Subject: deep survey vehicle and docking frame

We survey pipelines and seabed, and build our own field equipment. Towed sonar is too slow for our deep work. We want a torpedo-shaped autonomous underwater vehicle, with the docking frame in which it hangs under our ship's crane. We'll build two sets a year.

It works at 3000 m in sea water at 2 °C, and also stands on deck in tropical sun. One charge must last 60 hours at an average of 1000 W, cruising near 2 m/s. The battery is 120 V nominal, to suit our deck charger. The propeller needs 50 N m at its peak, and each pair of fins 40 N m at 15 degrees a second, through 25 degrees each way. Besides our usual sonars, camera and navigation set it carries up to 25 kg of client electronics on PC/104 cards. If power or control fails it must surface by itself, yet nothing may drop from it on deck.

Vehicle and frame together may weigh 3.5 t. They stow in a bay 8 m long, 1.5 m wide and 3 m high. Lifting parts carry three times the weight, with steel joints to EN 1993. The crane has one shackle with a 60 mm pin, two steadying pins of 24 mm set 620 mm apart, and two lift lines 700 mm apart, which end in forks up to 48 mm wide with 25 mm pins. The ship supplies oil at 100 bar. We recover in up to 10 degrees of roll.

A set should cost under €700,000 without sonars and navigation, and its tooling under €25,000.

Our workshop welds, machines, prints, routes, forms plastics, works sheet and tube, and paints. Regular suppliers cast, forge, mould rubber and plastics, extrude, cut gears, wind composites and make circuit boards.

**Design reasoning**

**1. What 60 hours at 3000 m asks for**

- Pressure is 1028 × 9.81 × 3000 = 30.3 MPa. I proof-test at 38 MPa, 1.25 times that.
- Energy is 60 h × 1 kW = 60 kWh.
- I budget 2400 kg for the vehicle and 690 kg for the frame, 3090 kg together. Three times that is 91 kN at the crane's shackle.
- At 10 degrees of roll the hanging vehicle leans on the frame with 2400 × 9.81 × sin 10° = 4.1 kN.

**2. A flooded hull round seven dry tubes**

The hull is 900 mm in diameter, 6820 mm long and open to the sea. Seven tubes, 280 mm outside and 240 mm inside, stay dry: one in the middle and six around it. A single sealed hull with the same wall ratio would need a 64 mm wall, and one leak would drown everything.

The tubes are wound carbon. The same tube in 6061 aluminium weighs 101 kg against 58 kg, so seven add 300 kg. Floating that takes another 180 kg of foam, which makes 3570 kg and breaks the 3.5 t limit. Its hoop stress at proof, 2 × 38 × 140² / (140² − 120²) = 286 MPa, would also exceed the alloy's 276 MPa yield. Carbon is allowed 600 MPa, and the wound tubes buckle at an estimated 80 MPa.

Titanium rings and caps close the tubes, with two O-rings on each cap. A cap is 60 mm thick: 1.25 × 38 × 108² / 60² = 154 MPa in its middle.

**3. Weight low, foam high**

Four tubes, the two lower and the two at the sides, hold the batteries: 16 modules × 29.6 V × 130 Ah = 61.6 kWh. The middle and upper tubes hold electronics. Syntactic foam fills the gaps between the tubes and free room in nose and tail, mostly in their upper part.

I estimate that the pieces weigh 2320 kg, 80 kg under the budget, and float by 13 kg, with the centre of mass 48 mm under that of buoyancy. Steady propeller torque then heels the vehicle by 25 / (2320 × 9.81 × 0.048) = 0.023 rad, or 1.3 degrees, so I leave roll undriven. Steel trim plates fore and aft set buoyancy and pitch separately.

**4. A skin that shrinks more than its frames**

Laminated skins need finished moulds, which the tooling budget for two sets a year doesn't favour. I form ASA sheet hot over a drum and half-hull forms. Against the aluminium frames it shrinks by an estimated 0.36 % at depth. Each ASA panel is therefore fixed by one screw or one row of screws, and slides under shoulder screws elsewhere. The covers' keel rows need 5.3 mm and have 7 mm.

**5. A propeller motor that doesn't fight the sea**

A dry motor would feel 30.3 × π/4 × 24² = 13.7 kN of sea pressure on its 24 mm shaft. I fill it with oil instead, which a sprung diaphragm keeps 175 N / 7540 mm² = 0.23 bar over the sea.

Direct drive saves a reducer. The motor gives 2 N m/A × 25 A = 50 N m, from a drive with a 30 A peak. At 350 rpm its back-voltage is 73 V of 118 V. The 20 mm shaft sees 32 MPa before its keyway's notch effect, and the key about 45 MPa. At the peak torque the thrust is about 2π × 50 / 0.52 = 604 N, which two 6205 bearings take. With 520 mm of pitch, 300 rpm advances 2.6 m/s before slip.

**6. Two actuators for four fins**

Each pair shares a 25 mm stainless stock and one oil-filled actuator. Four actuators would add roll control, but double the motors and shaft seals.

- Motor and reducer give 0.2 N m/A × 2 A × 200 × 0.7 = 56 N m. The linkage leaves at least 54 N m at either end of travel.
- The reducer is rated for 42 N m, 60 at its peak. At one end of travel that leaves 42 × 54 / 56 = 40.5 N m at the fins for steady holding, where a rating of 40 N m would leave 39.
- At speed the motor needs 10.5 V + 2 A × 5 Ω = 20.5 V of 24 V.
- The tiller's 6 mm pin sees 40,000 / 25 / 28.3 = 57 MPa.

Fixed fins stand ahead of the moving blades, and the upper one carries the antenna mast.

**7. A weight that falls at sea, and that a pin holds on deck**

A motorised release needs power just when power has failed. A 20 kg steel weight hangs on an electromagnet instead, and falls when the current stops. The magnet holds 500 N even across 1 mm, against 197 N. The weight has 2.5 mm all round in its guide. On deck a 12 mm pin crosses under it.

**8. Catching the hull by two lines**

Slings would leave the hull swinging. The ship's two lines pass down through the frame to two stainless lugs 700 mm apart, and pull the hull up between tube guides against rubber saddles. Two 40 mm pins then lock the lugs.

Springs shut the pins, so lost oil can't release the vehicle. Oil draws them: 378 mm² × 10 MPa = 3.8 kN, rated at 3.3 kN after the spring. Drawn by 80 mm, a pin clears its lug by 21 mm.

The centre of mass lies an estimated 512 mm aft of the fore lug, so the aft one takes 70.6 × 512 / 700 = 52 kN. I rate both for 62 kN. The pin then sees 62,000 × 114 / 8 / 6283 = 141 MPa of 205. Each cheek has 31.75 mm of steel under its bore, or 30.1 on average over its bevelled edge, where EN 1993-1-8 asks 31,000 / (2 × 15 × 355) + 2 × 40.5 / 3 = 29.9 mm.

Above, a beam rocks by 4 degrees on a 50 mm pin with greased bronze bushes, which bear 91,000 / (2 × 50 × 50) = 18 MPa.

**9. Cables that let the ends come off**

The instruments plug into an oil-filled junction box at their end of the hull; thruster and antenna have cables of their own from the tubes. Holes of 36 mm pass the 30 mm plug sleeves. With both bands at one end off, the cables are unplugged, and nose or tail comes away on twelve M12 screws. Hoses from the aft box carry oil and wires to the fin actuators.

**Making two sets a year**

- Nose and tail frames: laser-cut aluminium, welded in a jig, then drilled.
- Tube rings, caps and housings: turned, with a ring's seal bore and cap face in one chucking.
- Battery trays and chassis: cut and folded sheet.
- Fins: milled from ASA. Mast, hatch and propeller blades: sintered nylon, without moulds.
- Foam: cut from cast sections. Blocks under the curved hull are routed as three cones.
- Docking frame: sawn hollow section, laser-cut plate and bent pipe in S355, welded; the latch cheeks are drilled in line.
- Bought: pressure tubes, cells, motors, reducers, bearings, seals, connectors, sonars, cylinders.

**Assembly and service**

1. Bond rings and runners into the tubes.
2. Stack tubes, mid frames and foam; add tie bars, spine with lugs, keel and bulkheads.
3. Slide in the loaded trays and close the caps.
4. Fit the joint rings with their junction boxes.
5. Build tail and nose complete, and bolt them on.
6. Plug in the cables; fit covers, fin fairings, fins, mast, the other fairings and propeller.
7. Jack in the drop weight and put its pin under it.
8. Lower the welded frame over the hull and fit the latches.

The tail fairings come off with the fins on, and lay open actuators and trim plates.

**Check against the brief**

- 3000 m: to be tested. Port edges are the weak spots: under proof those of the tube caps see an estimated 270 MPa against 275 yield, and those of the card canister's ends 242 against 276. These ends are 46 mm thick, as 42 mm would see about 290: 290 × 42² / 46² = 242 MPa. The tube caps' margin is too thin for an estimate: their port edges need a finite-element calculation before release, and thicker caps if it shows yielding.
- Sun on deck: met for the skins, by estimate. They then grow by an estimated 0.2 %. Their slides allow that, and so do their seams: the covers grow 2.3 mm into the 4 mm seam at mid-length, and about 5.5 mm into the 8 mm at the keel. Tail and nose fairings grow up to π × 410 × 0.002 = 2.6 mm into the 4 mm between their upper and lower halves. Seams of 2 mm would close at all three places; the wider ones cost a little drag. How warm the batteries get when charged in the sun is still to be worked out.
- Sonars, camera and navigation: met, they have their places in nose, tail and flanks.
- 60 h at 1000 W: missed once cold and age take more than 1.6 / 61.6 = 2.6 % of the charge, as the nominal 61.6 kWh leave only 1.6 h in reserve. The modules need more capacity, by what their cells lose at 2 °C and with age; heavier ones need more foam, for which room must still be found in nose and tail. Whether 2 m/s stays within 1000 W is to be tested.
- 120 V: met, 118.4 V nominal. Charging through a 20 A fuse takes about 26 h, and longer with larger modules. A full charge needs 32 × 4.2 = 134 V and a diode's drop: does your charger reach that?
- Propeller 50 N m: met, at 25 A of 30; with a notch factor of 3 the shaft sees 96 MPa of 118 in shear. Fins 40 N m at 15 degrees a second: met, at ±25 degrees with at least 54 N m for short times and 40.5 N m steadily. That takes reducers rated for 42 N m, as 40 × 56 / 54 = 41.5.
- 25 kg payload: missed for room. The weight can be carried after retrimming, with an estimated 4 kg of buoyancy left and 2 degrees nose down. But the card canister, 466 mm long inside, takes at most 27 cards of about 0.18 kg. Is that enough for your clients, or shall I seek room for more canisters, at the cost of foam?
- Surfacing by itself: to be tested. Nothing drops on deck: met while the pin is in, but missed if the crew forgets it. A sprung bolt that only sea pressure draws must take the pin's place; its piston, spring and seals are still to be worked out, and its release in cold and sand is to be tested, for if it sticks, only 13 kg of buoyancy raise the vehicle, or 4 kg with full payload. Tropical surface water of 1022 kg/m³ takes 2333 / 1028 × 6 = 14 kg of lift, so fewer trim plates or more foam must keep it afloat there.
- 3.5 t: met, 3090 kg by budget, which leaves 410 kg for larger battery modules and their foam; to be weighed.
- Bay: met, 6.82 × 1.27 × 2.6 m without the ship's hoses. A deck cradle is still to be designed, with 0.4 m of height left for it.
- Three times the weight: met by calculation at lugs, pins and cheeks. The lugs' line eyes have 25 mm of steel over the bore, where EN 1993-1-8 asks 62,000 / (2 × 20 × 205) + 2 × 26 / 3 = 24.9 mm for the rated load; 23 mm would miss even the 23.7 mm for 52 kN. The crane eye has 49 mm, where 91,000 / (2 × 20 × 355) + 2 × 62 / 3 = 47.7 mm are asked. Beam, frame, spine and welds must be calculated before release; then the whole load path is to be load-tested.
- Crane interfaces: met in size, with a 62 mm eye, 25 mm holes 620 mm apart, and 26 mm line eyes 700 mm apart. The crane eye stands 120 mm aft of their middle, to suit the centre of mass: can your shackle hang there? Forks too big for the beam's 60 mm holes go on after the lines are through. The ship's 100 bar draw the latch pins once the lines carry the weight.
- Recovery at 10 degrees: the guides hold the static push, as 4.1 kN at one leg's foot, 400 mm below its plate, make 4100 × 400 / 9340 = 176 MPa of 355; impact is to be tested.
- Sea water: zinc anodes protect the bonded frames; their life is not shown and must be calculated.
- Cost and tooling: not costed; quotes must be added up against €700,000 and €25,000 before release. Formed skins, sintered blades and stock sections serve them.

**Not yet in the model**

- Holding up its release, besides the calculations and quotes asked for above: the weight's bolt, and the larger battery modules with their foam.
- Waiting for your answer: room for more client cards, the crane eye's place, the charger's voltage.
- Can follow, but before the first set goes aboard: the deck cradle.

design.py (build123d, millimetres) builds the pieces and their assembly, and ends with product, the parts list, where each made piece names the folder of its shop programs. Its other words: bodies: what moves as one, the first standing still; joins: how the copies of a body hold; joints: a tree, each at 0 in the pose drawn; loops: pins that close a linkage; couples: gears, screws, belts and cables; cables: drawn only; order: each copy with the way it comes from, and how far; show: about six seconds of the product at work; stands: false if it is held, hung or bolted down; bends: pressed aside as the other moves; yearly: how many are made in a year; spec: the ratings, loads, sizes and flows of such a product; drives: what moves each axis; tools: tool points with their payload; balances: it walks, flies, swims or balances; unit: two parts of one bought reducer or screw. Part 1 of 6:

FILE: design.py
"""Deep survey AUV, 6820 x 900, in its docking frame.

Vehicle coordinates: X forward from the spinner's tip, Y to port, Z up from the hull's axis.
"""

import math
from collections import namedtuple
from functools import cache

from build123d import *


# ---------------------------------------------------------------- hull
LENGTH, HULL_R, SKIN, NOSE_SKIN = 6820, 450, 5, 4.4
TAIL_END, TAIL_RING_END, TAIL_ROOT, NOSE_ROOT = 230, 282, 2720, 5620
MID = (TAIL_ROOT + NOSE_ROOT) / 2
TAIL_ARC = 8800
NOSE_ARCS = [(3400, 7), (1950, 22), (700, 46)]  # radius, and the slope at which it ends
NOSE_CAP_H, NOSE_CAP_LAND = 52, 9
NOSE_END = LENGTH - NOSE_CAP_H
SEAM, END_GAP = 1, 3  # half the gap between two panels; room for the fairings to grow toward the hull's ends
MID_SEAM, KEEL_SEAM, SIDE_SEAM = 2, 4, 2  # half the wider gaps, which the sun narrows: between covers at mid-length and at the keel, and between upper and lower fairings
TAIL_SEAM_X, TAIL_SEAM_GAP = 1066, 4  # the tail's skin is parted ahead of the fins
# Against the frames a panel shrinks by 0.36% at 3000 m and 2 C, and grows by 0.2% in the sun. It is fixed at one place, and elsewhere slides under shoulder screws
SLIDE_SHOULDER, SLIDE_THREAD = 8, 11
Slide = namedtuple("Slide", "skin hole head")
SHORT_SLIDE = Slide(SKIN, 13, 18)  # 2.5 each way; the covers' top rows need 2.2, the fin fairings 2
NOSE_SLIDE = Slide(NOSE_SKIN, 16, 22)  # 4 each way; the nose fairings need 3.4
LONG_SLIDE = Slide(SKIN, 22, 30)  # 7 each way; the covers' keel rows need 5.3, the tail fairings 6
FRAME_PLAY = 0.1
FRAME_R = HULL_R - SKIN - FRAME_PLAY
PLATE = 20  # ring frames and bulkheads
PANEL_ANGLES, FEW_PANEL_ANGLES = list(range(15, 180, 30)), [15, 60, 120, 165]

# ---------------------------------------------------------------- centre section
TUBE_R, TUBE_BORE_R, TUBE_HALF, TUBE_PITCH = 140, 120, 1140, 291
TUBE_LEAD, TUBE_LEAD_ANGLE = 4, 17  # the bore opens by 1.2 a side, for an O-ring that stands 0.63 proud
RING_BORE_R, RING_NECK_R, RING_COLLAR, RING_TOP, RING_PLAY = 108, 131, 20, 42, 0.5
RING_SPIGOT, RING_GROOVE, RING_CORD, RING_LEAD = 50, -14, 3.53, 3
RING_PIN_D, RING_PIN_L, RING_PIN_Z = 8, 16, 30  # in a notch of the bulkhead, against turning
CAP_FLANGE, CAP_SPIGOT, CAP_SCREW_R, CAP_CORD = 16, 30, 120, 5.33
CAP_BOSS, CAP_BOSS_R = 14, 105
CAP_TOP = CAP_FLANGE + CAP_BOSS
CAP_GROOVES = [-8.6, -21.4]
PORT_Y, PORT_Z = 42, 45
PORT_D, PORT_PITCH, PORT_THREAD, CONNECTOR_H, SHORT_CONNECTOR_H = 15.875, 1.411, 18, 70, 48  # 5/8-18 UNF connector port
SLEEVE_D, PLUG_PASS, SHORT_THREAD = 30, 36, 10  # a plug's locking sleeve, and the holes that it is drawn through
BULKHEAD_S = TUBE_HALF + RING_COLLAR  # from the middle
MID_FRAME_S = (BULKHEAD_S + PLATE) / 3  # two pairs of plates, by which the lugs carry the tubes, leave three equal bays
JOINT_S = NOSE_ROOT - MID - PLATE
PILLAR_L = JOINT_S - BULKHEAD_S - PLATE
TIE_R, TIE_D, TIE_ANGLES = 412, 32, [30, 150, 210, 330]
GAP_ANGLES = list(range(30, 360, 60))  # between the tubes
TRUNK_R, TRUNK_ANGLES = 168, [30, 150]
JOINT_SCREW_R, JOINT_SCREW_SPREAD = 420, 7  # 12 x M12 on a circle of 840
SPINE_W, SPINE_FOOT, SPINE_TOP, SPINE_SCREW_ANGLE = 84, 385, 444.7, 3.4
COVER_L, COVER_SCREW_PITCH = BULKHEAD_S - MID_SEAM - SEAM, 200
LUG_L, LUG_T, LUG_EYE_D, LATCH_Z, LATCH_D = 200, 20, 42, 505, 40
LUG_SHOULDER_Z, LINE_EYE_Z, LINE_EYE_D = 512, 585, 26
BAND_L = JOINT_S + PLATE - BULKHEAD_S - SEAM
BAND_SLOT, BAND_SLOT_ANGLES = (130, 60), [-50, -15, 15, 50]
TRAY_T, TRAY_BEND, TRAY_START, TRAY_L, TRAY_FLAT, TRAY_TOP = 3, 3, 1, 2290, 99, 30
CHASSIS_HALF, CHASSIS_FOOT, CHASSIS_TOP = 84, -70, -30
TRAY_FLOOR, CHASSIS_FLOOR = TRAY_T - TRAY_FLAT, CHASSIS_FOOT + TRAY_T
BLOCK, BLOCK_HALF, BLOCK_SCREW_Y, BLOCK_FOOT_Y = 30, 32, 22, 8
MODULE_L, MODULE_X, FUSE_L, FUSE_X = 500, [290 + 526 * k for k in range(4)], 90, 2190
SOCKET_STEP, SOCKET_Z, STRING_LEAD_Y = 60, 45, 32  # a module's sockets look up from a step at each end
UNIT_L, UNIT_TOP, UNIT_X, FAN_L, FAN_X, NODE_X = 420, 66, [500, 1000, 1500], 80, 1800, 2050
RUNNER_R, RUNNER_HALF, RUNNER_ANGLE, PROBE_HALF, PROBE_T = 107.1, TUBE_HALF - RING_SPIGOT - 2, 4, 1050, 1.5
BATTERY_RUNNERS, CHASSIS_RUNNERS = 22.5, 50.5  # under the corners of the trays, in degrees from the bottom
FOOT_INSET, STUB = 25, 8
PC104 = (90.17, 95.89)  # PC/104 board and its holes
PC104_HOLES = [(x - PC104[0] / 2, y - PC104[1] / 2) for x, y in [(5.08, 5.08), (85.09, 5.08), (8.89, 90.81), (82.55, 90.81)]]
BOARD_T, SPACER_H, STACK_SPACER_H, NODE_PLUG_X, NODE_PAIR_Y = 1.6, 10, 15.24, 36, 5  # PC/104 cards stack 0.6 inch apart
ARRAY_X, ARRAY_L, ARRAY_ANGLE, ARRAY_H = 4810, 820, -15, 30

# ---------------------------------------------------------------- junction boxes and compensators
BOX_R, BOX_BORE_R, BOX_H, BOX_BASE, BOX_FLANGE, BOX_SCREW_R = 75, 55, 70, 18, 12, 90
INLET_R, OUTLET_Z, OUTLET_ANGLES = 38, 44, list(range(15, 360, 30))
BOX_FLAT_R, FLAT_REACH = 73.4, 16  # connectors seal on flats, which reach so far past their holes
BOX_VALVE_R = 49.5  # at the lowest and the highest point of the oil
HOSE_ANGLES, HOSE_D, HOSE_BORE = [45, 135], 12, 8  # oil-filled hoses from the aft box to the fin actuators
TERMINAL_R, TERMINAL_Z, TERMINAL_H, TERMINAL_LEG_R = 46, 36, 18, 40
DIAPHRAGM_R, DIAPHRAGM_SEAT, DIAPHRAGM_DEEP = 62, 1.6, 20
COMP_FLANGE, COMP_ROOM, COMP_H, COMP_SCREW_R, PISTON_T = 10, 68, 76, 69, 8
SPRING_D, SPRING_WIRE, SPRING_COILS, SPRING_FREE = 44, 4, 4, 60  # 175 N, which is 0.23 bar over the sea
SPRING_L = COMP_ROOM - DIAPHRAGM_DEEP - PISTON_T

# ---------------------------------------------------------------- nose and tail frames
MOTOR_FRAME_X, ACTUATOR_FRAME_X, TAIL_FRAME_X, TAIL_ROOT_X = 545, 1080, 1880, TAIL_ROOT - PLATE
CLEAT_X, CLEAT, CLEAT_BACK, CLEAT_PLAY = 1038, 20, 12, 0.25  # cleats behind the actuator frame carry the fin fairings' front edge
NOSE_FRAME_X, SONAR_FRAME_X, TIP_PLATE_X = 6110, 6480, NOSE_END - PLATE
STRINGER_T, STRINGER_R, STRINGER_TIP_R, STRINGER_WAIST_R, WEB_T, WEB_HALF = 10, 200, 85, 240, 5, 112
NOTCH_R = {MOTOR_FRAME_X: 135, ACTUATOR_FRAME_X: 220, TAIL_FRAME_X: STRINGER_R, NOSE_FRAME_X: 260, SONAR_FRAME_X: 245}
WINDOW_R, TAIL_WINDOW_R, DECK_Z, DECK_T, DECK_HALF, DECK_SCREW_Y = 240, 175, -180, 12, 140, 110
DECK_TOP = DECK_Z + DECK_T
LANE_HOLE = (165, -245)
FOAM_INSET, FOAM_SIDE, FOAM_PLAY, FOAM_HOLE, ROD_R, TAIL_FOAM_X = SKIN + 3, 10, 0.5, 11, 268, 1560
TAIL_FOAM_ANGLES, NOSE_FOAM_ANGLES = [0, 60, 120, 180], [0, 180, 90]
AFT_FOAM_ANGLES = TAIL_FOAM_ANGLES + [240, 300]
HATCH_X, HATCH_R, HATCH_POST, PANEL_Z, BRACKET_T = 1190, 65, 46, 215, 12
SOCKET_Y, PANEL_THREAD, PANEL_SLOT, BOOT_L, WELL_D = 20, 24, 16.5, 40, 56
THRUSTER_LANE = (176, 120)  # radius, angle
SONAR_LANE = (135, 75)
TRIM_R, TRIM_HALF, TRIM_TOP, TRIM_POINTS = 290, 180, -207, [(90, -240), (-90, -240)]
FORE_TRIM_HALF, FORE_TRIM_Z, FORE_TRIM_POINTS = 160, (-372, -247), [(0, -275), (0, -340)]
TRIM_PLATES, TRIM_ROOM, FORE_TRIM_PLATES, FORE_TRIM_ROOM = 5, 8, 4, 6  # the plates that are fitted, and how many the rods take

# ---------------------------------------------------------------- thruster
HUB_X, HUB_END, HUB_LAND, HUB_R, PROP_X, PROP_R, PROP_PITCH, PROP_ANGLE = 75, 185, 14, (48, 71), 130, 350, 520, 20
PROP_ROWS = [(70, 84, 42), (110, 96, 27), (170, 104, 17), (230, 98, 12), (290, 78, 8), (PROP_R, 40, 4.5)]  # radius, chord, thickness
SHANK_D, SHANK_FOOT, SHANK_PIN_R, SHANK_PIN_DEEP, PUNCH_D = 36, 28, 42, 84, 6
SHAFT_END, HUB_BORE, KEY_X, KEY_L, KEY_W = 80, 20, 150, 50, 6  # key DIN 6885 A 6 x 6
WET_BEARING_X, SEAT_X, CARRIER_X, THRUST_X, FRONT_BEARING_X = 196, 216, 266, 280, 508
MOTOR_X, MOTOR_END, MOTOR_R, MOTOR_BORE_R, MOTOR_FRONT, MOTOR_PORT_X = 276, 533, 80, 70, 620, 592
STATOR_X, STATOR_L, ROTOR_X, ROTOR_L, ROTOR_R, ROTOR_SEAT_R = 324, 175, 330, 165, 40, 17
MOTOR_SCREW_R, SEAL_SCREW_R, SEAL_SPIGOT_R, LEAD_R = 97, 58, 45, 45
CARRIER_GROOVES = [306, 511]
RELIEF_R, RELIEF_L, RELIEF_RAMP = 71.2, 16, 3  # the O-rings pass the screw holes of the tube without touching it
MOTOR_CAP_TURN = 30  # the screws of the compensator and of the flange stand between the ports
THRUSTER_CORD, FILL_ANGLE, SERVICE_HOLE_D = 3.53, 60, 44
SEAT_R, SEAT_T, SEAL_HEAD_R, SEAL_L = 19.5, 10, 19, 50  # face seal DIN 24960 N for 24

# ---------------------------------------------------------------- fins
RUDDER_X, PLANE_X, FIN_TIP, PLANE_OUT, FIN_RANGE = 755, 805, 620, 12, 25
BLADE_NOSE, BLADE_CHORD, BLADE_THICK, BLADE_GAP, BLADE_TIP = 65, 260, 39, 6, FIN_TIP - 3
FIN_BACK, FIN_GAP, FIN_FOOT = 72, 3, 240
FIN_CHORDS, FIN_HALVES = (205, 130), (22, 19)  # chord and half thickness, at root and tip
STOCK_D, STOCK_TOP, STOCK_PINS = 25, 390, [290, 360]
SPAR_X, SPAR_D, SPAR_WALL, SPAR_TOP, SPAR_PIN = [105, 165], 25, 4, 400, 350
BEARER_R, BEARER, BEARER_SCREWS, BUSH_D, BUSH_FLANGE = 105, 50, [119, 143], 32, 4
MAST_ROWS = [  # height, middle, half chord, half width
    (FIN_TIP, 72, 128, 20), (660, 41, 114, 20), (700, 12, 102, 20), (740, -14, 92, 20), (780, -36, 84, 22), (815, -57, 79, 27), (850, -80, 78, 40), (890, -110, 84, 70), (930, -125, 88, 88),
]  # fmt: skip
MAST_TOP, ANTENNA_X = MAST_ROWS[-1][:2]
MAST_SCREW_X, MAST_LEAN, MAST_TUBE_L, ANTENNA_PLATE_T = 170, 40, 200, 16
MAST_TURN = 45  # it is drawn as it stands in the printer, from corner to corner

# ---------------------------------------------------------------- fin actuators and linkage
ACTUATOR_X, ARM, ACTUATOR_Z, GEAR_RATIO = 1190, 75, 48, 200
LEVER_Z, LEVER_T, LINK_T, HUB_TOP = 68, 15, 8, BEARER_R - BUSH_FLANGE - 0.2
CRANK_TOP, OUTPUT_HEX = 88, 13
CAN_R, CAN_FLAT_R, CAN_BORE_R, CAN_TOP, CAN_WEB, CAN_FOOT, CAN_PORT_Z, CAN_SCREW_R = 50, 47.5, 38, -12, -142, -196, -173, 44
LID_FOOT, LID_BOSS, OUTPUT_D, GEAR_SCREW_R, MOUNT_SCREW_R = -30, 10, 15, 31, 29
GEAR_END, SERVO_STATOR_Z, SERVO_R, DRIVER_R, ACTUATOR_CORD = -110, -138, 25, 36, 2.62
LID_GROOVE, COVER_GROOVE = -22, CAN_FOOT + 6.5
LID_SLOT = (5, 8)  # width, depth

# ---------------------------------------------------------------- payload
Instrument = namedtuple("Instrument", "x d h screw_r plug_z plug_angle")
INSTRUMENTS = {
    "Profiler receiver": Instrument(1985, 120, 190, 42, -55, 90),
    "Doppler log": Instrument(2200, 220, 210, 97, -55, -90),
    "Profiler source": Instrument(2540, 240, 215, 95, -100, 90),
    "Multibeam head": Instrument(5972, 260, 205, 100, -55, 225),
    "Camera": Instrument(6230, 90, 185, 30, -55, 90),
    "Lamp": Instrument(6370, 80, 135, 26, -75, 90),
}
PLUG_L, DEPTH_X, DEPTH_PLUG_Z, INERTIAL_PLUG_Z = 35, 2360, 47, 125
WEIGHT_X, WEIGHT_D, WEIGHT_H, MAGNET_H, GUIDE_D, GUIDE_WALL, GUIDE_L = 5740, 150, 145, 70, 180, 12.5, 245
SAFETY_D, SAFETY_L, SAFETY_BORE, SAFETY_GAP, SAFETY_SLEEVE_D, SAFETY_Y, SAFETY_PULL = 12, 250, 13, 0.25, 22, 155, 340
SAFETY_OPENING = (192, 70)  # to port of the keel, diameter
CANISTER_X, CANISTER_L, CANISTER_R, CANISTER_BORE_R, CANISTER_Z, CANISTER_CAP, CANISTER_SPIGOT = 5906, 558, 95, 75, -50, 24, 22
CANISTER_GROOVES, CANISTER_PORT = [-7, -16], 20
SADDLE_X, SADDLE_T, SADDLE_HALF, SADDLE_SCREW_Y, LINER_T = [6070, 6300], 30, 128, 112, 2.5
TRANSDUCER_X, TRANSDUCER_Y, TRANSDUCER_D, TRANSDUCER_TOP, SHELF_Z, SHELF_W = 5850, 267, 64, 388, 228, 70
STROBE_X, STROBE_Z, STROBE_D = 6160, 340, 40
SONAR_PLUG, GUARD_R, GUARD_SCREW_R, GUARD_Z, GUARD_T, NOSE_BORE_R = 100, 75, 66.5, 40, 6, 55
SONAR_L, SONAR_R, SONAR_SCREW_R, SONAR_WINDOW, SONAR_SPACER_D, SONAR_SPACER_WALL = 245, 68, 50, (90, 28, 7), 120, 20
SONAR_X = NOSE_END + GUARD_Z + GUARD_T - 1 - SONAR_L  # its window ends 1 behind the face of the guard
SONAR_SPACER_L = SONAR_X - SONAR_FRAME_X - PLATE

# ---------------------------------------------------------------- docking frame
DOCK_X, DOCK_HALF, DOCK_WALL, DOCK_PLATE = 4060, 1470, 5, 12
RAIL_Y, RAIL_W, RAIL_H, RAIL_Z = 260, 100, 150, 530
RAIL_HALF, RAIL_TOP, RAIL_GAP = DOCK_HALF - DOCK_PLATE, RAIL_Z + RAIL_H, 2 * RAIL_Y - RAIL_W
POST_X, TOP_HALF, TOP_Z, TOP_H, TOP_CROSS_H, DECK_BEAM_X = 560, 660, 1310, 120, 200, 120
BRACE_W, BRACE_FOOT = 80, 1385
BRACE_RISE, BRACE_RUN = TOP_Z - TOP_H / 2 - RAIL_TOP, BRACE_FOOT - TOP_HALF - DOCK_PLATE
BRACE_ANGLE, BRACE_L = math.degrees(math.atan2(BRACE_RISE, BRACE_RUN)), math.hypot(BRACE_RISE, BRACE_RUN)
PAD_T, PAD_W, PAD_ANGLE, SHOE_T, PAD_R = 10, 90, 36, 8, HULL_R - 1
GUIDE_X, GUIDE_TUBE_D, GUIDE_TUBE_WALL, GUIDE_BEND, GUIDE_TOP, GUIDE_SPLAY, GUIDE_DROP = 1240, 60.3, 4, 220, (365, 490), 18, 630
LATCH_X, LATCH_BAY, CHEEK_T, CHEEK_Y, LATCH_STROKE, BARREL_L, LATCH_PIN_L = 350, 140, 15, 26, 80, 110, 118
LATCH_FOOT, CHEEK_BEVEL, LUG_GUIDE_X, LUG_GUIDE_MOUTH, LUG_PLAY = 453, 7, 80, 94, 1
BARREL_W, BARREL_H, LATCH_SCREW_X, LATCH_SCREW_Y = 90, 46, 35, 12  # the barrel is low, so that it goes in under the rail
COLUMN_D, COLUMN_WALL = 220, 6
ROCKER_HALF, ROCKER_W, ROCKER_H, ROCKER_WALL, ROCKER_Z, PIVOT_D, BUFFER_X = 650, 120, 150, 8, 1545, 50, 585
PIVOT_X = -120  # pivot and crane eye stand over the centre of mass of vehicle and frame
PIVOT_BOSS_D, PIVOT_BUSH_D, PIVOT_BUSH_L, PIVOT_BUSH_FLANGE, KEEPER_ARM = 76, 60, 50, 3, 70
PIVOT_HALF = ROCKER_W / 2 + PIVOT_BUSH_FLANGE + 0.6 + CHEEK_T
STRUT_W, STRUT_D, STRUT_L, LINE_HOLE_D = 140, 80, 330, 60
ACCUMULATOR, ACCUMULATOR_D, ACCUMULATOR_L, ACCUMULATOR_X = (-170, -372, 1335), 100, 1040, [-560, 300]
VALVE_X, VALVE = -430, (150, 90, 110)
LUG_X = [DOCK_X - LATCH_X, DOCK_X + LATCH_X]

# ================================================================ drawing aids
X, Y, Z = Vector(1, 0, 0), Vector(0, 1, 0), Vector(0, 0, 1)
PITCH = {3: 0.5, 4: 0.7, 5: 0.8, 6: 1, 8: 1.25, 10: 1.5, 12: 1.75, 16: 2}
CLEAR = {3: 3.4, 4: 4.5, 5: 5.5, 6: 6.6, 8: 9, 10: 11, 12: 13.5, 16: 17.5}
SUNK_BY = 0.25  # a countersunk head under its face
CAP_HEAD = {3: 5.5, 4: 7, 5: 8.5, 6: 10, 8: 13, 10: 16, 12: 18}
Bore = namedtuple("Bore", "at way d deep sink tap pitch thread ream", defaults=(0, 0, 0, 0, False))


def sin(a):
    return math.sin(math.radians(a))


def cos(a):
    return math.cos(math.radians(a))


def tan(a):
    return math.tan(math.radians(a))


def polar(r, a, z=0):
    return Vector(r * cos(a), r * sin(a), z)


def about_hull(x, r, a):
    """A point at station x; a runs from port over the top."""
    return Vector(x, r * cos(a), r * sin(a))


def circle_of(n, r, z=0, start=0):
    return [polar(r, start + 360 * k / n, z) for k in range(n)]


def at_x(x, p):
    return Vector(x, p.Y, p.Z)


def station(x, way=1):
    """A piece's z along the hull, its y up."""
    return Plane((x, 0, 0), (0, way, 0), (way, 0, 0)).location


def facing(at, way):
    return Plane(Vector(at), z_dir=Vector(way)).location


def plain(points, way, d, deep, sink=0):
    return [Bore(Vector(p), Vector(way), d, deep, sink) for p in points]


def clear(points, way, size, deep, sunk=False):
    return plain([Vector(p) + Vector(way) * SUNK_BY * sunk for p in points], way, CLEAR[size], deep, 2.24 * size * sunk)


def reamed(points, way, d, deep):
    return [Bore(Vector(p), Vector(way), d, deep, ream=True) for p in points]


def tapped(points, way, size, thread, pitch=None, deep=None):
    pitch = pitch or PITCH[size]
    return [Bore(Vector(p), Vector(way), round(size - pitch + 0.001, 1), deep or thread + 3 * pitch, 0, size, pitch, thread) for p in points]


def ports(points, way, deep, thread=PORT_THREAD + 4):
    return tapped(points, way, PORT_D, thread, PORT_PITCH, deep)


def radial(kind, angles, r, z, *sizes, **more):
    """Holes that point at the z axis from radius r."""
    return [kind([polar(r, a, z)], polar(-1, a), *sizes, **more)[0] for a in angles]


def heads(holes, lift=0):
    """Where screws stand over these holes."""
    return [facing(h.at - h.way * lift, -h.way) for h in holes]


def threads(holes):
    return [{"male": False, "d": h.tap, "pitch": h.pitch, "from": list(h.at), "to": list(h.at + h.way * h.thread)} for h in holes if h.tap]


def stud(size, start, end, pitch=None):
    return [{"male": True, "d": size, "pitch": pitch or PITCH[size], "from": [0, 0, start], "to": [0, 0, end]}]


def corners(points):
    """An outline's points, each with the middle of the arc that leads to it, if any. A third number is a chamfer, or if negative a radius."""
    out = []
    for k, p in enumerate(points):
        here = Vector(*p[:2])
        if len(p) == 2:
            out.append((here, None))
            continue
        back, on = ((Vector(*points[j % len(points)][:2]) - here).normalized() for j in (k - 1, k + 1))
        half = back.get_angle(on) / 2
        cut = p[2] if p[2] > 0 else -p[2] / tan(half)
        middle = None if p[2] > 0 else here + (back + on).normalized() * -p[2] * (1 / sin(half) - 1)
        out += [(here + back * cut, None), (here + on * cut, middle)]
    return out


def outline(points, plane=Plane.XY):
    marks = corners(points)
    edges = [Edge.make_three_point_arc(a, via, b) if via else Edge.make_line(a, b) for (a, _), (b, via) in zip(marks, marks[1:] + marks[:1]) if (b - a).length > 1e-6]
    face = Face(Wire(edges))
    return plane * (face if face.normal_at().Z > 0 else -face)


def both_sides(points):
    """An outline that is symmetric about its y axis, from its right half."""
    return points + [(-p[0], *p[1:]) for p in reversed(points) if p[0]]


def groove(r, z, cord):
    """A piston groove that squeezes its O-ring by a fifth."""
    half, floor = round(min(0.68 * cord, cord / 2 + 0.63), 1), groove_floor(r, cord)
    return [(r, z - half), (floor, z - half), (floor, z + half), (r, z + half)]


def groove_floor(r, cord):
    return round(r - 0.79 * cord, 1)


@cache
def hole_shape(d, deep, sink, tap, thread):
    mouth = max(d, sink, tap) / 2
    side = [(mouth, 0), (d / 2, (d - sink) / 2)] if sink else [(mouth, -thread), (d / 2, -thread)] if tap and thread < deep else []
    wall = mouth if tap and thread >= deep else d / 2
    lead = min(mouth, 12) if d < 45 else 0
    return Solid.revolve(outline([(0, lead), (mouth, lead), *side, (wall, -deep), (0, -deep - 0.3 * d)], Plane.XZ), 360, Axis.Z).rotate(Axis.Z, 20)


def drill(holes):
    if holes:
        add([facing(h.at, -h.way) * hole_shape(h.d, h.deep, h.sink, h.tap, h.thread) for h in holes], mode=Mode.SUBTRACT)


def turned(profile, holes=(), flats=(), flats_to=0):
    """Revolved about z from (radius, z) points, then drilled. flats: radial holes, each on a flat that runs out at the end flats_to."""
    with BuildPart() as part:
        revolve(outline(profile, Plane.XZ), Axis.Z)
        for h in flats:
            way = math.copysign(1, flats_to - h.at.Z)
            with BuildSketch(Plane(h.at - Z * way * FLAT_REACH, -h.way, Z * way)):
                Rectangle(10, 40, align=(Align.MIN, Align.CENTER))
            extrude(amount=abs(flats_to - h.at.Z) + FLAT_REACH, mode=Mode.SUBTRACT)
        drill(holes)
    return part.part


def plate(points, t, holes=(), cut=()):
    """An outline t thick from z = 0; cut: (x, y, d) of round openings."""
    with BuildPart() as part:
        with BuildSketch():
            add(outline(points))
            openings(cut)
        extrude(amount=t)
        drill(holes)
    return part.part


def openings(cut):
    for x, y, d in cut:
        with Locations((x, y)):
            Circle(d / 2, mode=Mode.SUBTRACT)


def oblong(x0, x1, y0, y1, r=0):
    return [(x, y, -r) if r else (x, y) for x, y in [(x0, y0), (x1, y0), (x1, y1), (x0, y1)]]


def ring(bore, d, z0, z1, edge=0):
    return turned(oblong(bore / 2, d / 2, z0, z1, edge))


def box_section(w, h, wall, length, holes=()):
    """Hollow section, centred, along z."""
    with BuildPart() as part:
        with BuildSketch():
            RectangleRounded(w, h, 2 * wall)
            RectangleRounded(w - 2 * wall, h - 2 * wall, wall, mode=Mode.SUBTRACT)
        extrude(amount=length / 2, both=True)
        drill(holes)
    return part.part


def rolled(r, t, half_angle, length):
    """A sheet rolled about x to the inside radius r, its middle toward +y."""
    with BuildPart() as part:
        with BuildSketch(Plane.YZ):
            Circle(r + t)
            Circle(r, mode=Mode.SUBTRACT)
            add(outline([(0, 0), *(tuple(polar(2 * (r + t), a))[:2] for a in (-half_angle, 0, half_angle))]), mode=Mode.INTERSECT)
        extrude(amount=length)
    return part.part


def foil_half(chord, thick, steps=14):
    """The upper side of a symmetric NACA section from its nose aft, with a blunt trailing edge; x points forward from the nose."""
    spots = [(1 - cos(180 * k / steps)) / 2 for k in range(steps + 1)]
    return [Vector(-chord * s, 5 * thick * (0.2969 * s**0.5 - 0.126 * s - 0.3516 * s**2 + 0.2843 * s**3 - 0.1036 * s**4) + s) for s in spots]


def foil(chord, thick, nose):
    upper = [p + X * nose for p in foil_half(chord, thick)]
    lower = [Vector(p.X, -p.Y) for p in upper[1:]]
    return Face(Wire([Edge.make_spline(upper[::-1] + lower), Edge.make_line(lower[-1], upper[-1])]))


# ================================================================ hull lines
Arc = namedtuple("Arc", "x r radius start end")  # centre, radius, and the slopes between which it runs


def hull_arcs():
    arcs, x, r, start = [Arc(TAIL_ROOT, HULL_R - TAIL_ARC, TAIL_ARC, -20, 0)], NOSE_ROOT, HULL_R, 0
    for radius, end in NOSE_ARCS:
        arcs.append(Arc(x - radius * sin(start), r - radius * cos(start), radius, start, end))
        x, r, start = arcs[-1].x + radius * sin(end), arcs[-1].r + radius * cos(end), end
    return arcs


ARCS = hull_arcs()


def hull_line(x, inset=0):
    """Radius and slope of the surface that lies inset below the outside."""
    if TAIL_ROOT <= x <= NOSE_ROOT:
        return HULL_R - inset, 0
    arc = next((a for a in ARCS if x <= a.x + (a.radius - inset) * sin(a.end)), ARCS[-1])
    slope = math.degrees(math.asin((x - arc.x) / (arc.radius - inset)))
    return arc.r + (arc.radius - inset) * cos(slope), slope


def hull_r(x, inset=0):
    return hull_line(x, inset)[0]


def hull_edges(x0, x1, inset):
    knots = [x0, *(x for a in ARCS[1:-1] if x0 < (x := a.x + (a.radius - inset) * sin(a.end)) < x1), x1]
    return [Edge.make_three_point_arc(*((x, hull_r(x, inset)) for x in (a, (a + b) / 2, b))) for a, b in zip(knots, knots[1:])]


def under_hull(x0, x1, inset, points):
    """A face between the hull line and points that run aft under it."""
    return Face(Wire([*hull_edges(x0, x1, inset), *Wire.make_polygon([(x1, hull_r(x1, inset)), *points, (x0, hull_r(x0, inset))], close=False).edges()]))


def hull_body(x0, x1, inset):
    return Solid.revolve(under_hull(x0, x1, inset, [(x1, 0), (x0, 0)]), 360, Axis.X)


def skin_at(x):
    return NOSE_SKIN if x >= NOSE_ROOT else SKIN


def skin_hole(at, way, skin, slide):
    """A wide hole where the panel slides, else a countersunk one."""
    return (plain([at], way, slide.hole, skin + 1) if slide else clear([at], way, 6, skin + 1, True))[0]


def fixing(holes):
    return [h for h in holes if h.sink]


def sliding(holes, slide):
    return [h for h in holes if h.d == slide.hole]


ROW_SLIDES = {MOTOR_FRAME_X: SHORT_SLIDE, ACTUATOR_FRAME_X: LONG_SLIDE, TAIL_FRAME_X: LONG_SLIDE, NOSE_FRAME_X: NOSE_SLIDE, SONAR_FRAME_X: NOSE_SLIDE}


def panel_holes(frame_x, angles):
    """Holes square to the skin, which meet the frame's edge in its middle 7 down."""
    skin = skin_at(frame_x)
    x = frame_x + PLATE / 2 + 7 * sin(hull_line(frame_x + PLATE / 2, skin)[1])
    r, slope = hull_line(x, skin)
    return [skin_hole(about_hull(x + skin * sin(slope), r + skin * cos(slope), a), -about_hull(sin(slope), cos(slope), a), skin, ROW_SLIDES.get(frame_x)) for a in angles]


def panel_taps(frame_x, angles):
    """The threads for these holes, in the frame's own coordinates."""
    back, down = station(frame_x).inverse(), skin_at(frame_x) + FRAME_PLAY
    spot = lambda p: (back * Pos(p)).position
    return [tapped([spot(h.at + h.way * (down - SUNK_BY * bool(h.sink)))], spot(h.at + h.way) - spot(h.at), 6, 14)[0] for h in panel_holes(frame_x, angles)]


def all_round(angles):
    return angles + [a + 180 for a in angles]


# ================================================================ standard parts
def socket(size, top, deep):
    with BuildSketch(Plane.XY.offset(top)) as hexagon:
        RegularPolygon(size / 2, 6, major_radius=False)
    extrude(hexagon.sketch, amount=-deep, mode=Mode.SUBTRACT)


@cache
def make_screw(name):
    standard, sizes = name.split(" M")
    d, length = (int(v) for v in sizes.split("x"))
    shank = [(0, -length), (d / 2, -length, 0.5)]
    top, key, head = {
        "ISO4762": (d, 0.8 * d, [(d / 2, 0), (CAP_HEAD[d] / 2, 0), (CAP_HEAD[d] / 2, d, d / 10)]),
        "ISO10642": (0, 0.65 * d, [(d / 2, -0.62 * d), (1.12 * d, 0)]),
        "ISO7380": (0.55 * d, 0.6 * d, [(d / 2, 0), (0.875 * d, 0), (0.875 * d, 0.1 * d), (0.7 * d, 0.35 * d), (0.4 * d, 0.55 * d)]),
        "ISO4026": (0, 0.5 * d, [(d / 2, 0)]),
    }[standard]
    with BuildPart() as part:
        revolve(outline([*shank, *head, (0, top)], Plane.XZ), Axis.Z)
        socket(key, top, 0.4 * d)
    return part.part


def make_dowel(d, length):
    return turned([(0, 0), (d / 2, 0, d / 10), (d / 2, length, d / 10), (0, length)])


def make_rod(length, d=10):
    return turned([(0, -length), (d / 2, -length, 0.6), (d / 2, 0), (0, 0)])


def make_slide_screw(slide):
    """Its shoulder is tightened on the frame, and its low head lies on the panel."""
    seat = -slide.skin - FRAME_PLAY
    tip = seat - SLIDE_THREAD
    with BuildPart() as part:
        revolve(outline([(0, tip), (3, tip, 0.5), (3, seat), (SLIDE_SHOULDER / 2, seat), (SLIDE_SHOULDER / 2, 0), (slide.head / 2, 0), (slide.head / 2, 1.8, 1.2), (0, 1.8)], Plane.XZ), Axis.Z)
        socket(4, 1.8, 3.5)
    return part.part


def make_nut():
    with BuildPart() as part:
        with BuildSketch():
            RegularPolygon(8, 6, major_radius=False)
            Circle(5, mode=Mode.SUBTRACT)
        extrude(amount=8.4)
        add(turned([(5, 8.4), (7.5, 8.4), (7.5, 11.4, 1), (5, 11.4)]))
    return part.part


def make_insert():
    return ring(5, 6, -10, 0)


def make_washer():
    return ring(10.5, 20, 0, 2)


def make_o_ring(seat_r, cord):
    with BuildPart() as part:
        Torus(groove_floor(seat_r, cord) + cord / 2, cord / 2)
    return part.part


def o_ring_name(seat_r, cord):
    return f"ORING {2 * groove_floor(seat_r, cord):g}x{cord}"


BEARINGS = {6002: (15, 32, 9), 6004: (20, 42, 12), 6205: (25, 52, 15)}


def make_bearing(number, inner):
    bore, d, width = BEARINGS[number]
    race = bore + 0.32 * (d - bore)
    return ring(bore, race, 0, width, 0.6) if inner else ring(race + 0.6, d, 0, width, 0.6)


def make_valve(height):
    """A self-sealing oil valve or a grease nipple, M10 x 1."""
    with BuildPart() as part:
        revolve(outline([(0, -8), (5, -8, 0.6), (5, 0), (4.5, 0), (4.5, height, 1.5), (0, height)], Plane.XZ), Axis.Z)
        with BuildSketch():
            RegularPolygon(6.5, 6, major_radius=False)
        extrude(amount=6)
    return part.part


def make_connector(thread=PORT_THREAD, height=CONNECTOR_H):
    """A wet-mate bulkhead connector with its plug and locking sleeve."""
    sleeve = round(0.72 * height)
    with BuildPart() as part:
        revolve(outline([(0, -thread), (PORT_D / 2, -thread, 0.8), (PORT_D / 2, 0), (11, 0), (11, 14), (SLEEVE_D / 2, 14, 1), (SLEEVE_D / 2, sleeve, 2), (10, sleeve), (7, height), (0, height)], Plane.XZ), Axis.Z)
        with BuildSketch():
            RegularPolygon(12.5, 6, major_radius=False)
        extrude(amount=10)
    return part.part


def make_hose_connector(thread):
    """Oil passes through it beside the wires. Its halves seal themselves when they are parted; their valves and pins are not drawn"""
    with BuildPart() as part:
        add(make_connector(thread, SHORT_CONNECTOR_H))
        drill(plain([(0, 0, SHORT_CONNECTOR_H)], -Z, HOSE_BORE, SHORT_CONNECTOR_H + thread + 1))
    return part.part


def make_panel_connector(handle=False):
    """It stands in open water, so its back is moulded onto its cable, with its nut threaded on before."""
    back = -PANEL_THREAD
    with BuildPart() as part:
        add(make_connector(PANEL_THREAD))
        add(turned([(0, back - BOOT_L), (5, back - BOOT_L), (6.5, back - 15), (6.5, back), (0, back)]))
        if handle:
            add(ring(0, 8, CONNECTOR_H, CONNECTOR_H + 11))
            with Locations(facing((0, 0, CONNECTOR_H + 11), X)):
                Cylinder(5, 26)
    return part.part


PANEL_NUT_H = 9.5
PANEL_NUT_HOLE = ports([(0, 0, 0)], -Z, PANEL_NUT_H, PANEL_NUT_H)


def make_panel_nut():
    with BuildPart() as part:
        with BuildSketch():
            RegularPolygon(12, 6, major_radius=False)
            Circle(PORT_D / 2, mode=Mode.SUBTRACT)
        extrude(amount=-PANEL_NUT_H)
    return part.part


def make_port_plug():
    with BuildPart() as part:
        revolve(outline([(0, -SHORT_THREAD), (PORT_D / 2, -SHORT_THREAD, 0.8), (PORT_D / 2, 0), (12, 0), (12, 7, 1), (0, 7)], Plane.XZ), Axis.Z)
        socket(8, 7, 5)
    return part.part


def spacer_holes(height):
    return tapped([(0, 0, height)], -Z, 3, 7, deep=7)


def make_spacer(height):
    with BuildPart() as part:
        with BuildSketch():
            RegularPolygon(2.75, 6, major_radius=False)
        extrude(amount=height)
        Cylinder(1.5, 6, align=(Align.CENTER, Align.CENTER, Align.MAX))
        drill(spacer_holes(height))
    return part.part


# ================================================================ centre section
TUBE_CENTRES = [Vector(), *circle_of(6, TUBE_PITCH)]
BATTERY_TUBES, ELECTRONICS_TUBES = [1, 4, 5, 6], [0, 2, 3]


def make_pressure_tube():
    # It comes from its winder with the ends ground square, the bore H9 at both ends, and a glass jacket ground to h9, which keeps the carbon off the frames.
    # At the proof pressure of 38 MPa the hoop stress is 290 MPa of 600; with a hoop modulus of 80 GPa it buckles at 80 MPa.
    # Each end of the bore has a lead-in, sealed with resin and polished, which squeezes the ring's O-ring in.
    mouth, land = TUBE_BORE_R + TUBE_LEAD * tan(TUBE_LEAD_ANGLE), TUBE_HALF - TUBE_LEAD
    return turned([(TUBE_BORE_R, -land), (mouth, -TUBE_HALF), (TUBE_R, -TUBE_HALF), (TUBE_R, TUBE_HALF), (mouth, TUBE_HALF), (TUBE_BORE_R, land)])


def lining(r, half_angle):
    """A strip that is bonded along the bottom of a tube's bore."""
    with BuildSketch() as section:
        Circle(TUBE_BORE_R - 0.04)
        Circle(r, mode=Mode.SUBTRACT)
        add(outline([(0, 0), *(tuple(polar(TUBE_R, 270 + s * half_angle))[:2] for s in (-1, 1))]), mode=Mode.INTERSECT)
    return section.sketch


def make_tray_runner():
    """Carries a tray along its whole length, clear of the rings' sealing bores."""
    with BuildPart() as part:
        extrude(lining(RUNNER_R, RUNNER_ANGLE), amount=RUNNER_HALF, both=True)
    return part.part


def make_leak_probe():
    with BuildPart() as part:
        extrude(lining(TUBE_BORE_R - PROBE_T, RUNNER_ANGLE), amount=PROBE_HALF, both=True)
    return part.part


# The spigot tapers, so that it yields with the tube and leads a tray in. An O-ring seals it; the bond only keeps it in place.
RING_SEAT_R = TUBE_BORE_R - 0.1
TUBE_RING = [
    (TUBE_BORE_R - 4, -RING_SPIGOT), (RING_SEAT_R, -RING_SPIGOT, 1), *groove(RING_SEAT_R, RING_GROOVE, RING_CORD), (RING_SEAT_R, 0), (TUBE_R, 0), (TUBE_R, RING_COLLAR - RING_PLAY, RING_LEAD),
    (RING_NECK_R, RING_COLLAR - RING_PLAY), (RING_NECK_R, RING_TOP, 1), (RING_BORE_R, RING_TOP, 1.5), (RING_BORE_R, 0),
]  # fmt: skip
RING_PIN_HOLE = radial(reamed, [90], RING_NECK_R, RING_PIN_Z, RING_PIN_D, RING_PIN_L / 2 + 2)
TUBE_RING_HOLES = tapped(circle_of(6, CAP_SCREW_R, RING_TOP), -Z, 8, 17) + RING_PIN_HOLE


def make_tube_ring():
    return turned(TUBE_RING, TUBE_RING_HOLES)


CAP_SEAT_R = RING_BORE_R - 0.05  # H8/f7
# At 38 MPa the cap sees 155 MPa in its middle and 270 at the edge of its ports.
TUBE_CAP = [
    (0, -CAP_SPIGOT), (CAP_SEAT_R, -CAP_SPIGOT, 1.5), *(p for z in CAP_GROOVES[::-1] for p in groove(CAP_SEAT_R, z, CAP_CORD)), (CAP_SEAT_R, 0), (RING_NECK_R, 0, 0.5), (RING_NECK_R, CAP_FLANGE, 2),
    (CAP_BOSS_R, CAP_FLANGE), (CAP_BOSS_R, CAP_TOP, 2), (0, CAP_TOP),
]  # fmt: skip
CAP_SCREW_HOLES = clear(circle_of(6, CAP_SCREW_R, CAP_FLANGE), -Z, 8, CAP_FLANGE + 1)
CAP_PORTS = ports([(s * PORT_Y, PORT_Z, CAP_TOP) for s in (1, -1)], -Z, CAP_TOP + CAP_SPIGOT + 1)
CAP_BLOCK_HOLES = tapped([(s * BLOCK_SCREW_Y, floor + BLOCK / 2, -CAP_SPIGOT) for floor in (TRAY_FLOOR, CHASSIS_FLOOR) for s in (1, -1)], Z, 6, 12)
TUBE_CAP_HOLES = CAP_SCREW_HOLES + CAP_PORTS + CAP_BLOCK_HOLES


def make_tube_cap():
    return turned(TUBE_CAP, TUBE_CAP_HOLES)


TRUNK_OPENINGS = [(polar(TRUNK_R, a).X, polar(TRUNK_R, a).Y, PLUG_PASS) for a in TRUNK_ANGLES]
BAND_TAPS = radial(tapped, all_round(PANEL_ANGLES), FRAME_R, PLATE / 2, 6, 13)
BULKHEAD_ANODES = tapped([polar(340, a, PLATE) for a in TIE_ANGLES[2:]], -Z, 8, PLATE + 4)
BULKHEAD_HOLES = clear(circle_of(6, TIE_R, PLATE, 30), -Z, 16, PLATE + 1) + BAND_TAPS + BULKHEAD_ANODES


def make_bulkhead():
    with BuildPart() as part:
        with BuildSketch():
            Circle(FRAME_R)
            openings([(p.X, p.Y, 2 * RING_NECK_R + 0.6) for p in TUBE_CENTRES] + TRUNK_OPENINGS)
            with Locations(*(p + Y * RING_NECK_R for p in TUBE_CENTRES)):
                RectangleRounded(RING_PIN_D + 1, RING_PIN_L + 4, 1, mode=Mode.SUBTRACT)
        extrude(amount=PLATE)
        drill(BULKHEAD_HOLES)
    return part.part


MID_SCREW_Y = 22
MID_FRAME_HOLES = [h for s in (1, -1) for h in tapped([(y, s * SPINE_FOOT, PLATE / 2) for y in (-MID_SCREW_Y, MID_SCREW_Y)], -s * Y, 12, 24)]


def make_mid_frame():
    with BuildPart() as part:
        with BuildSketch():
            Circle(FRAME_R - 0.3)
            openings([(p.X, p.Y, 2 * TUBE_R + 0.6) for p in TUBE_CENTRES] + TRUNK_OPENINGS + [(polar(TIE_R, a).X, polar(TIE_R, a).Y, TIE_D + 1) for a in TIE_ANGLES])
            with Locations((0, SPINE_FOOT + 50), (0, -SPINE_FOOT - 50)):
                Rectangle(SPINE_W + 0.6, 100, mode=Mode.SUBTRACT)
        extrude(amount=PLATE)
        drill(MID_FRAME_HOLES)
    return part.part


def end_taps(y=0):
    return [h for s in (1, -1) for h in tapped([(0, y, s * BULKHEAD_S)], -s * Z, 16, 36)]


TIE_BAR_HOLES = end_taps()


def make_tie_bar():
    return turned(oblong(0, TIE_D / 2, -BULKHEAD_S, BULKHEAD_S), TIE_BAR_HOLES)


COVER_SCREW_X = [COVER_L / 2 + COVER_SCREW_PITCH * (k - 2.5) for k in range(6)]
LUG_SCREW_X = [-78, -35, 35, 78]
SPINE_SEAT, SPINE_POCKET_W = SPINE_TOP - 20, 20
MID_FRAME_MIDDLES = [s * MID_FRAME_S + side * PLATE / 2 for s in (-1, 1) for side in (-1, 1)]
SPINE_MID_HOLES = clear([(y, SPINE_SEAT, z) for z in MID_FRAME_MIDDLES for y in (-MID_SCREW_Y, MID_SCREW_Y)], -Y, 12, SPINE_SEAT - SPINE_FOOT + 1)
SPINE_LUG_HOLES = clear([(0, SPINE_FOOT, x + d - MID) for x in LUG_X for d in LUG_SCREW_X], Y, 12, SPINE_TOP - SPINE_FOOT + 1, True)
SPINE_POCKETS = [Vector(y, SPINE_SEAT, z) for z in (-MID_FRAME_S, MID_FRAME_S) for y in (-MID_SCREW_Y, MID_SCREW_Y)]
KEEL_HOLES = SPINE_MID_HOLES + end_taps(TIE_R) + [h for s in (1, -1) for x in COVER_SCREW_X for h in radial(tapped, (90 - SPINE_SCREW_ANGLE, 90 + SPINE_SCREW_ANGLE), FRAME_R, s * (x + MID_SEAM), 6, 13)]
SPINE_HOLES = KEEL_HOLES + SPINE_LUG_HOLES


def spine_section():
    with BuildSketch() as section:
        add(outline(oblong(-SPINE_W / 2, SPINE_W / 2, SPINE_FOOT, SPINE_TOP)))
        Circle(FRAME_R, mode=Mode.INTERSECT)
    return section.sketch


def backbone(holes):
    with BuildPart() as part:
        extrude(spine_section(), amount=BULKHEAD_S, both=True)
        with BuildSketch(*(Plane(p, Z, Y) for p in SPINE_POCKETS)):
            SlotCenterToCenter(PLATE, SPINE_POCKET_W)
        extrude(amount=SPINE_TOP - SPINE_SEAT, mode=Mode.SUBTRACT)
        drill(holes)
    return part.part


def make_spine():
    return backbone(SPINE_HOLES)


def make_keel():
    return backbone(KEEL_HOLES)


LUG_EYE, LUG_SHOULDER, LINE_EYE, LUG_NECK = (z - SPINE_TOP for z in (LATCH_Z, LUG_SHOULDER_Z, LINE_EYE_Z, RAIL_Z + 12))
LUG_HOLES = tapped([(x, 0, LUG_T / 2) for x in LUG_SCREW_X], Y, 12, 23) + plain([(0, LUG_EYE, LUG_T)], -Z, LUG_EYE_D, LUG_T + 1) + plain([(0, LINE_EYE, LUG_T)], -Z, LINE_EYE_D, LUG_T + 1)


def make_lifting_lug():
    """The lower eye takes the latch pin. The upper one takes the fork of the ship's lift line, which the boat's crew pins on.
    The pointed head centres it fore and aft between the frame's cross members, and the shoulders centre it sideways in the lug guides."""
    neck = LATCH_BAY / 2 - 2 * LUG_PLAY
    return plate(both_sides([(LUG_L / 2, 0), (LUG_L / 2, LUG_SHOULDER, -8), (neck, LUG_SHOULDER, -8), (neck, LUG_NECK, -15), (20, LINE_EYE + 38, -25)]), LUG_T, LUG_HOLES)


# At 3 g the tail pulls and prises the top pillars' studs and screws with 20 kN; they are tightened to 28 kN.
PILLAR_R, PILLAR_STUD = 30, 80
PILLAR = [(0, 0), (PILLAR_R, 0, 1), (PILLAR_R, PILLAR_L, 1), (0, PILLAR_L)]
PILLAR_HOLES = tapped([(0, 0, 0)], Z, 16, 36) + tapped([(0, 0, PILLAR_L)], -Z, 12, 24) + plain([(PILLAR_R, 0, PILLAR_L / 2)], -X, 10, 2 * PILLAR_R + 1)


def make_pillar():
    return turned(PILLAR, PILLAR_HOLES)


JOINT_POINTS = [polar(JOINT_SCREW_R, a + s * JOINT_SCREW_SPREAD) for a in GAP_ANGLES for s in (1, -1)]
JOINT_DOWELS = circle_of(2, JOINT_SCREW_R)
JOINT_PILLAR_HOLES = clear(circle_of(6, TIE_R, PLATE, 30), -Z, 12, PLATE + 1, True)
JOINT_SCREW_HOLES = clear(JOINT_POINTS, Z, 12, PLATE + 1)
JOINT_RING_HOLES = JOINT_PILLAR_HOLES + JOINT_SCREW_HOLES + reamed(JOINT_DOWELS, Z, 10, PLATE + 2) + tapped(circle_of(6, BOX_SCREW_R, PLATE, 30), -Z, 6, PLATE + 2) + BAND_TAPS + tapped(FORE_TRIM_POINTS, Z, 10, PLATE + 4)


def sector(r0, r1, side, corner=0):
    """A sixth of a ring about +x, less side along both flanks."""
    with BuildSketch() as section:
        Circle(r1)
        Circle(r0, mode=Mode.SUBTRACT)
        add(outline([(2 * side, 0), (2 * side + 2 * r1, -2 * r1 * tan(30)), (2 * side + 2 * r1, 2 * r1 * tan(30))]), mode=Mode.INTERSECT)
        if corner:
            fillet(section.vertices(), corner)
    return section.sketch


def make_joint_ring():
    window = sector(115, 375, 20, 15)
    with BuildPart() as part:
        with BuildSketch():
            Circle(FRAME_R)
            Circle(62, mode=Mode.SUBTRACT)
            with PolarLocations(0, 6):
                add(window, mode=Mode.SUBTRACT)
        extrude(amount=PLATE)
        drill(JOINT_RING_HOLES)
    return part.part


SYNTACTIC = "syntactic foam of glass spheres in epoxy, 0.385 g/cm3, for 3000 m, crushes over 45 MPa"
# With 0.9 m3 of it the vehicle weighs 2320 kg and floats by 13 kg in sea water; its centres of mass and of buoyancy lie at 3898, the first 48 under the second.
WEDGE_L = 2 * (MID_FRAME_S - PLATE - FOAM_PLAY)


def wedge_section(backbone_room):
    with BuildSketch() as section:
        Circle(FRAME_R - 0.4)
        add(outline([(285, -60), (380, -380 * tan(26)), (500, -500 * tan(26)), (500, 500 * tan(26)), (380, 380 * tan(26)), (285, 60)]), mode=Mode.INTERSECT)
        openings([(polar(TUBE_PITCH, a).X, polar(TUBE_PITCH, a).Y, 2 * TUBE_R + 1) for a in (30, -30)])
        if backbone_room:
            add(outline(oblong(SPINE_FOOT - 0.5, 500, -SPINE_W / 2 - 0.5, SPINE_W / 2 + 0.5)), mode=Mode.SUBTRACT)
        else:
            openings([(TIE_R, 0, TIE_D + 1)])
    return section.sketch


def block(section, length):
    with BuildPart() as part:
        extrude(section, amount=length, dir=Z)
    return part.part


def core_section(channel):
    """Between three tubes; a trunk cable is drawn through the channel with its plug on."""
    with BuildSketch() as section:
        with Locations((TRUNK_R, 0)):
            RegularPolygon(TRUNK_R - 2, 3, rotation=180)
        openings([(p.X, p.Y, 2 * TUBE_R + 1) for p in (Vector(), polar(TUBE_PITCH, 30), polar(TUBE_PITCH, -30))] + [(TRUNK_R, 0, PLUG_PASS)] * channel)
    return section.sketch


def make_core_foam():
    return block(core_section(True), WEDGE_L)


def make_filler_foam():
    return block(core_section(False), WEDGE_L)


def make_side_foam():
    return block(wedge_section(False), WEDGE_L)


def make_spine_foam():
    return block(wedge_section(True), WEDGE_L)

# Covers and fairings are formed ASA
PANEL_HALF_ANGLE = 90 - math.degrees(SEAM / HULL_R)
LUG_NOTCH = (LUG_L + 4, LUG_T / 2 + 2)
DRAIN_D, DRAIN_ANGLE = 25, -80
COVER_DRAINS = plain([about_hull(x + COVER_SCREW_PITCH / 2, HULL_R, DRAIN_ANGLE) for x in COVER_SCREW_X[:-1]], -about_hull(0, 1, DRAIN_ANGLE), DRAIN_D, SKIN + 1)
ARRAY_SCREW_X = [-360, -120, 120, 360]


def skin_holes(xs, angles):
    return [clear([about_hull(x, HULL_R, a)], -about_hull(0, 1, a), 6, SKIN + 1, True)[0] for x in xs for a in angles]


def cover_hole(k, side):
    """The third screw of the top row fixes a cover."""
    angle, slide = side * (90 - SPINE_SCREW_ANGLE), LONG_SLIDE if side < 0 else None if k == 2 else SHORT_SLIDE
    return skin_hole(about_hull(COVER_SCREW_X[k], HULL_R, angle), -about_hull(0, 1, angle), SKIN, slide)


COVER_HOLES = [cover_hole(k, side) for k in range(len(COVER_SCREW_X)) for side in (1, -1)]
Cover = namedtuple("Cover", "place lug holes")


def cover_plan(fore, side):
    """A cover is drawn as a port one; those to starboard are turned end for end."""
    aft_edge = MID + MID_SEAM if fore else MID - MID_SEAM - COVER_L
    local = lambda x: x - aft_edge if side > 0 else aft_edge + COVER_L - x
    inside = [clear([about_hull(local(ARRAY_X + x), HULL_R - SKIN, ARRAY_ANGLE)], about_hull(0, 1, ARRAY_ANGLE), 6, SKIN + 1, True)[0] for x in ARRAY_SCREW_X if fore]
    return Cover(Pos(aft_edge) if side > 0 else Pos(aft_edge + COVER_L) * Rot(0, 0, 180), local(LUG_X[fore]), COVER_HOLES + inside)


COVERS = {f"{'Fore' if fore else 'Aft'} {'port' if side > 0 else 'starboard'} cover": cover_plan(fore, side) for fore in (1, 0) for side in (1, -1)}


def cover(name):
    plan = COVERS[name]
    with BuildPart() as part:
        add(rolled(HULL_R - SKIN, SKIN, PANEL_HALF_ANGLE, COVER_L))
        with Locations((plan.lug, 0, HULL_R)):
            Box(LUG_NOTCH[0], 2 * LUG_NOTCH[1], 4 * SKIN, mode=Mode.SUBTRACT)
        with Locations((COVER_L / 2, 0, -HULL_R)):
            Box(COVER_L + 2, 2 * KEEL_SEAM, 4 * SKIN, mode=Mode.SUBTRACT)
        drill(plan.holes + COVER_DRAINS)
    return part.part


def make_fore_port_cover():
    return cover("Fore port cover")


def make_fore_starboard_cover():
    return cover("Fore starboard cover")


def make_aft_port_cover():
    return cover("Aft port cover")


def make_aft_starboard_cover():
    return cover("Aft starboard cover")


BAND_HOLES = skin_holes([PLATE / 2 - SEAM / 2, BAND_L - PLATE / 2 + SEAM / 2], [a - 90 for a in PANEL_ANGLES])


def make_band():
    with BuildPart() as part:
        add(rolled(HULL_R - SKIN, SKIN, PANEL_HALF_ANGLE, BAND_L))
        with BuildSketch(*(Plane(about_hull(BAND_L / 2, HULL_R, a), X, about_hull(0, 1, a)) for a in BAND_SLOT_ANGLES)):
            SlotOverall(*BAND_SLOT)
        extrude(amount=2 * SKIN, both=True, mode=Mode.SUBTRACT)
        drill(BAND_HOLES)
    return part.part


def feet(x, length):
    return [x - length / 2 + FOOT_INSET, x + length / 2 - FOOT_INSET]


BLOCK_SCREW_HOLES = clear([(BLOCK, s * BLOCK_SCREW_Y, BLOCK / 2) for s in (1, -1)], -X, 6, BLOCK + 1)
BLOCK_FEET = [Vector(BLOCK / 2 + TRAY_START, s * BLOCK_FOOT_Y) for s in (1, -1)]
TRAY_BLOCK_HOLES = BLOCK_SCREW_HOLES + tapped(BLOCK_FEET, Z, 6, 15)


def make_tray_block():
    """Ties a tray's floor to the aft cap; the tray's far end rests in the fore ring."""
    return plate(oblong(0, BLOCK, -BLOCK_HALF, BLOCK_HALF), BLOCK, TRAY_BLOCK_HOLES)


def block_foot_holes(foot):
    return clear([p + Z * foot for p in BLOCK_FEET], Z, 6, TRAY_T + 1)


TRAY_FLOOR_HOLES = clear([(x, 0, -TRAY_FLAT) for m, length in [(FUSE_X, FUSE_L), *((m, MODULE_L) for m in MODULE_X)] for x in feet(m, length)], Z, 6, TRAY_T + 1)
CHASSIS_FLOOR_HOLES = clear([(x, 0, CHASSIS_FOOT) for m, length in [(FAN_X, FAN_L), *((m, UNIT_L) for m in UNIT_X)] for x in feet(m, length)], Z, 6, TRAY_T + 1)
CHASSIS_BOARD_HOLES = tapped([(NODE_X + x, y, CHASSIS_FOOT + TRAY_T) for x, y in PC104_HOLES], -Z, 3, TRAY_T + 1)


def half_octagon(flat, corner):
    return [(flat * tan(22.5), -flat, -corner), (flat, -flat * tan(22.5), -corner)]


def tray(outer, inner, holes):
    """A folded channel, given by the right half of its two faces."""
    left = lambda points: [(-p[0], *p[1:]) for p in points]
    with BuildPart() as part:
        extrude(outline(outer + inner[::-1] + left(inner) + left(outer)[::-1], Plane.YZ.offset(TRAY_START)), amount=TRAY_L - TRAY_START)
        drill(block_foot_holes(outer[0][1]) + holes)
    return part.part


BATTERY_TRAY = half_octagon(TRAY_FLAT, TRAY_BEND + TRAY_T) + [(TRAY_FLAT, TRAY_TOP)]
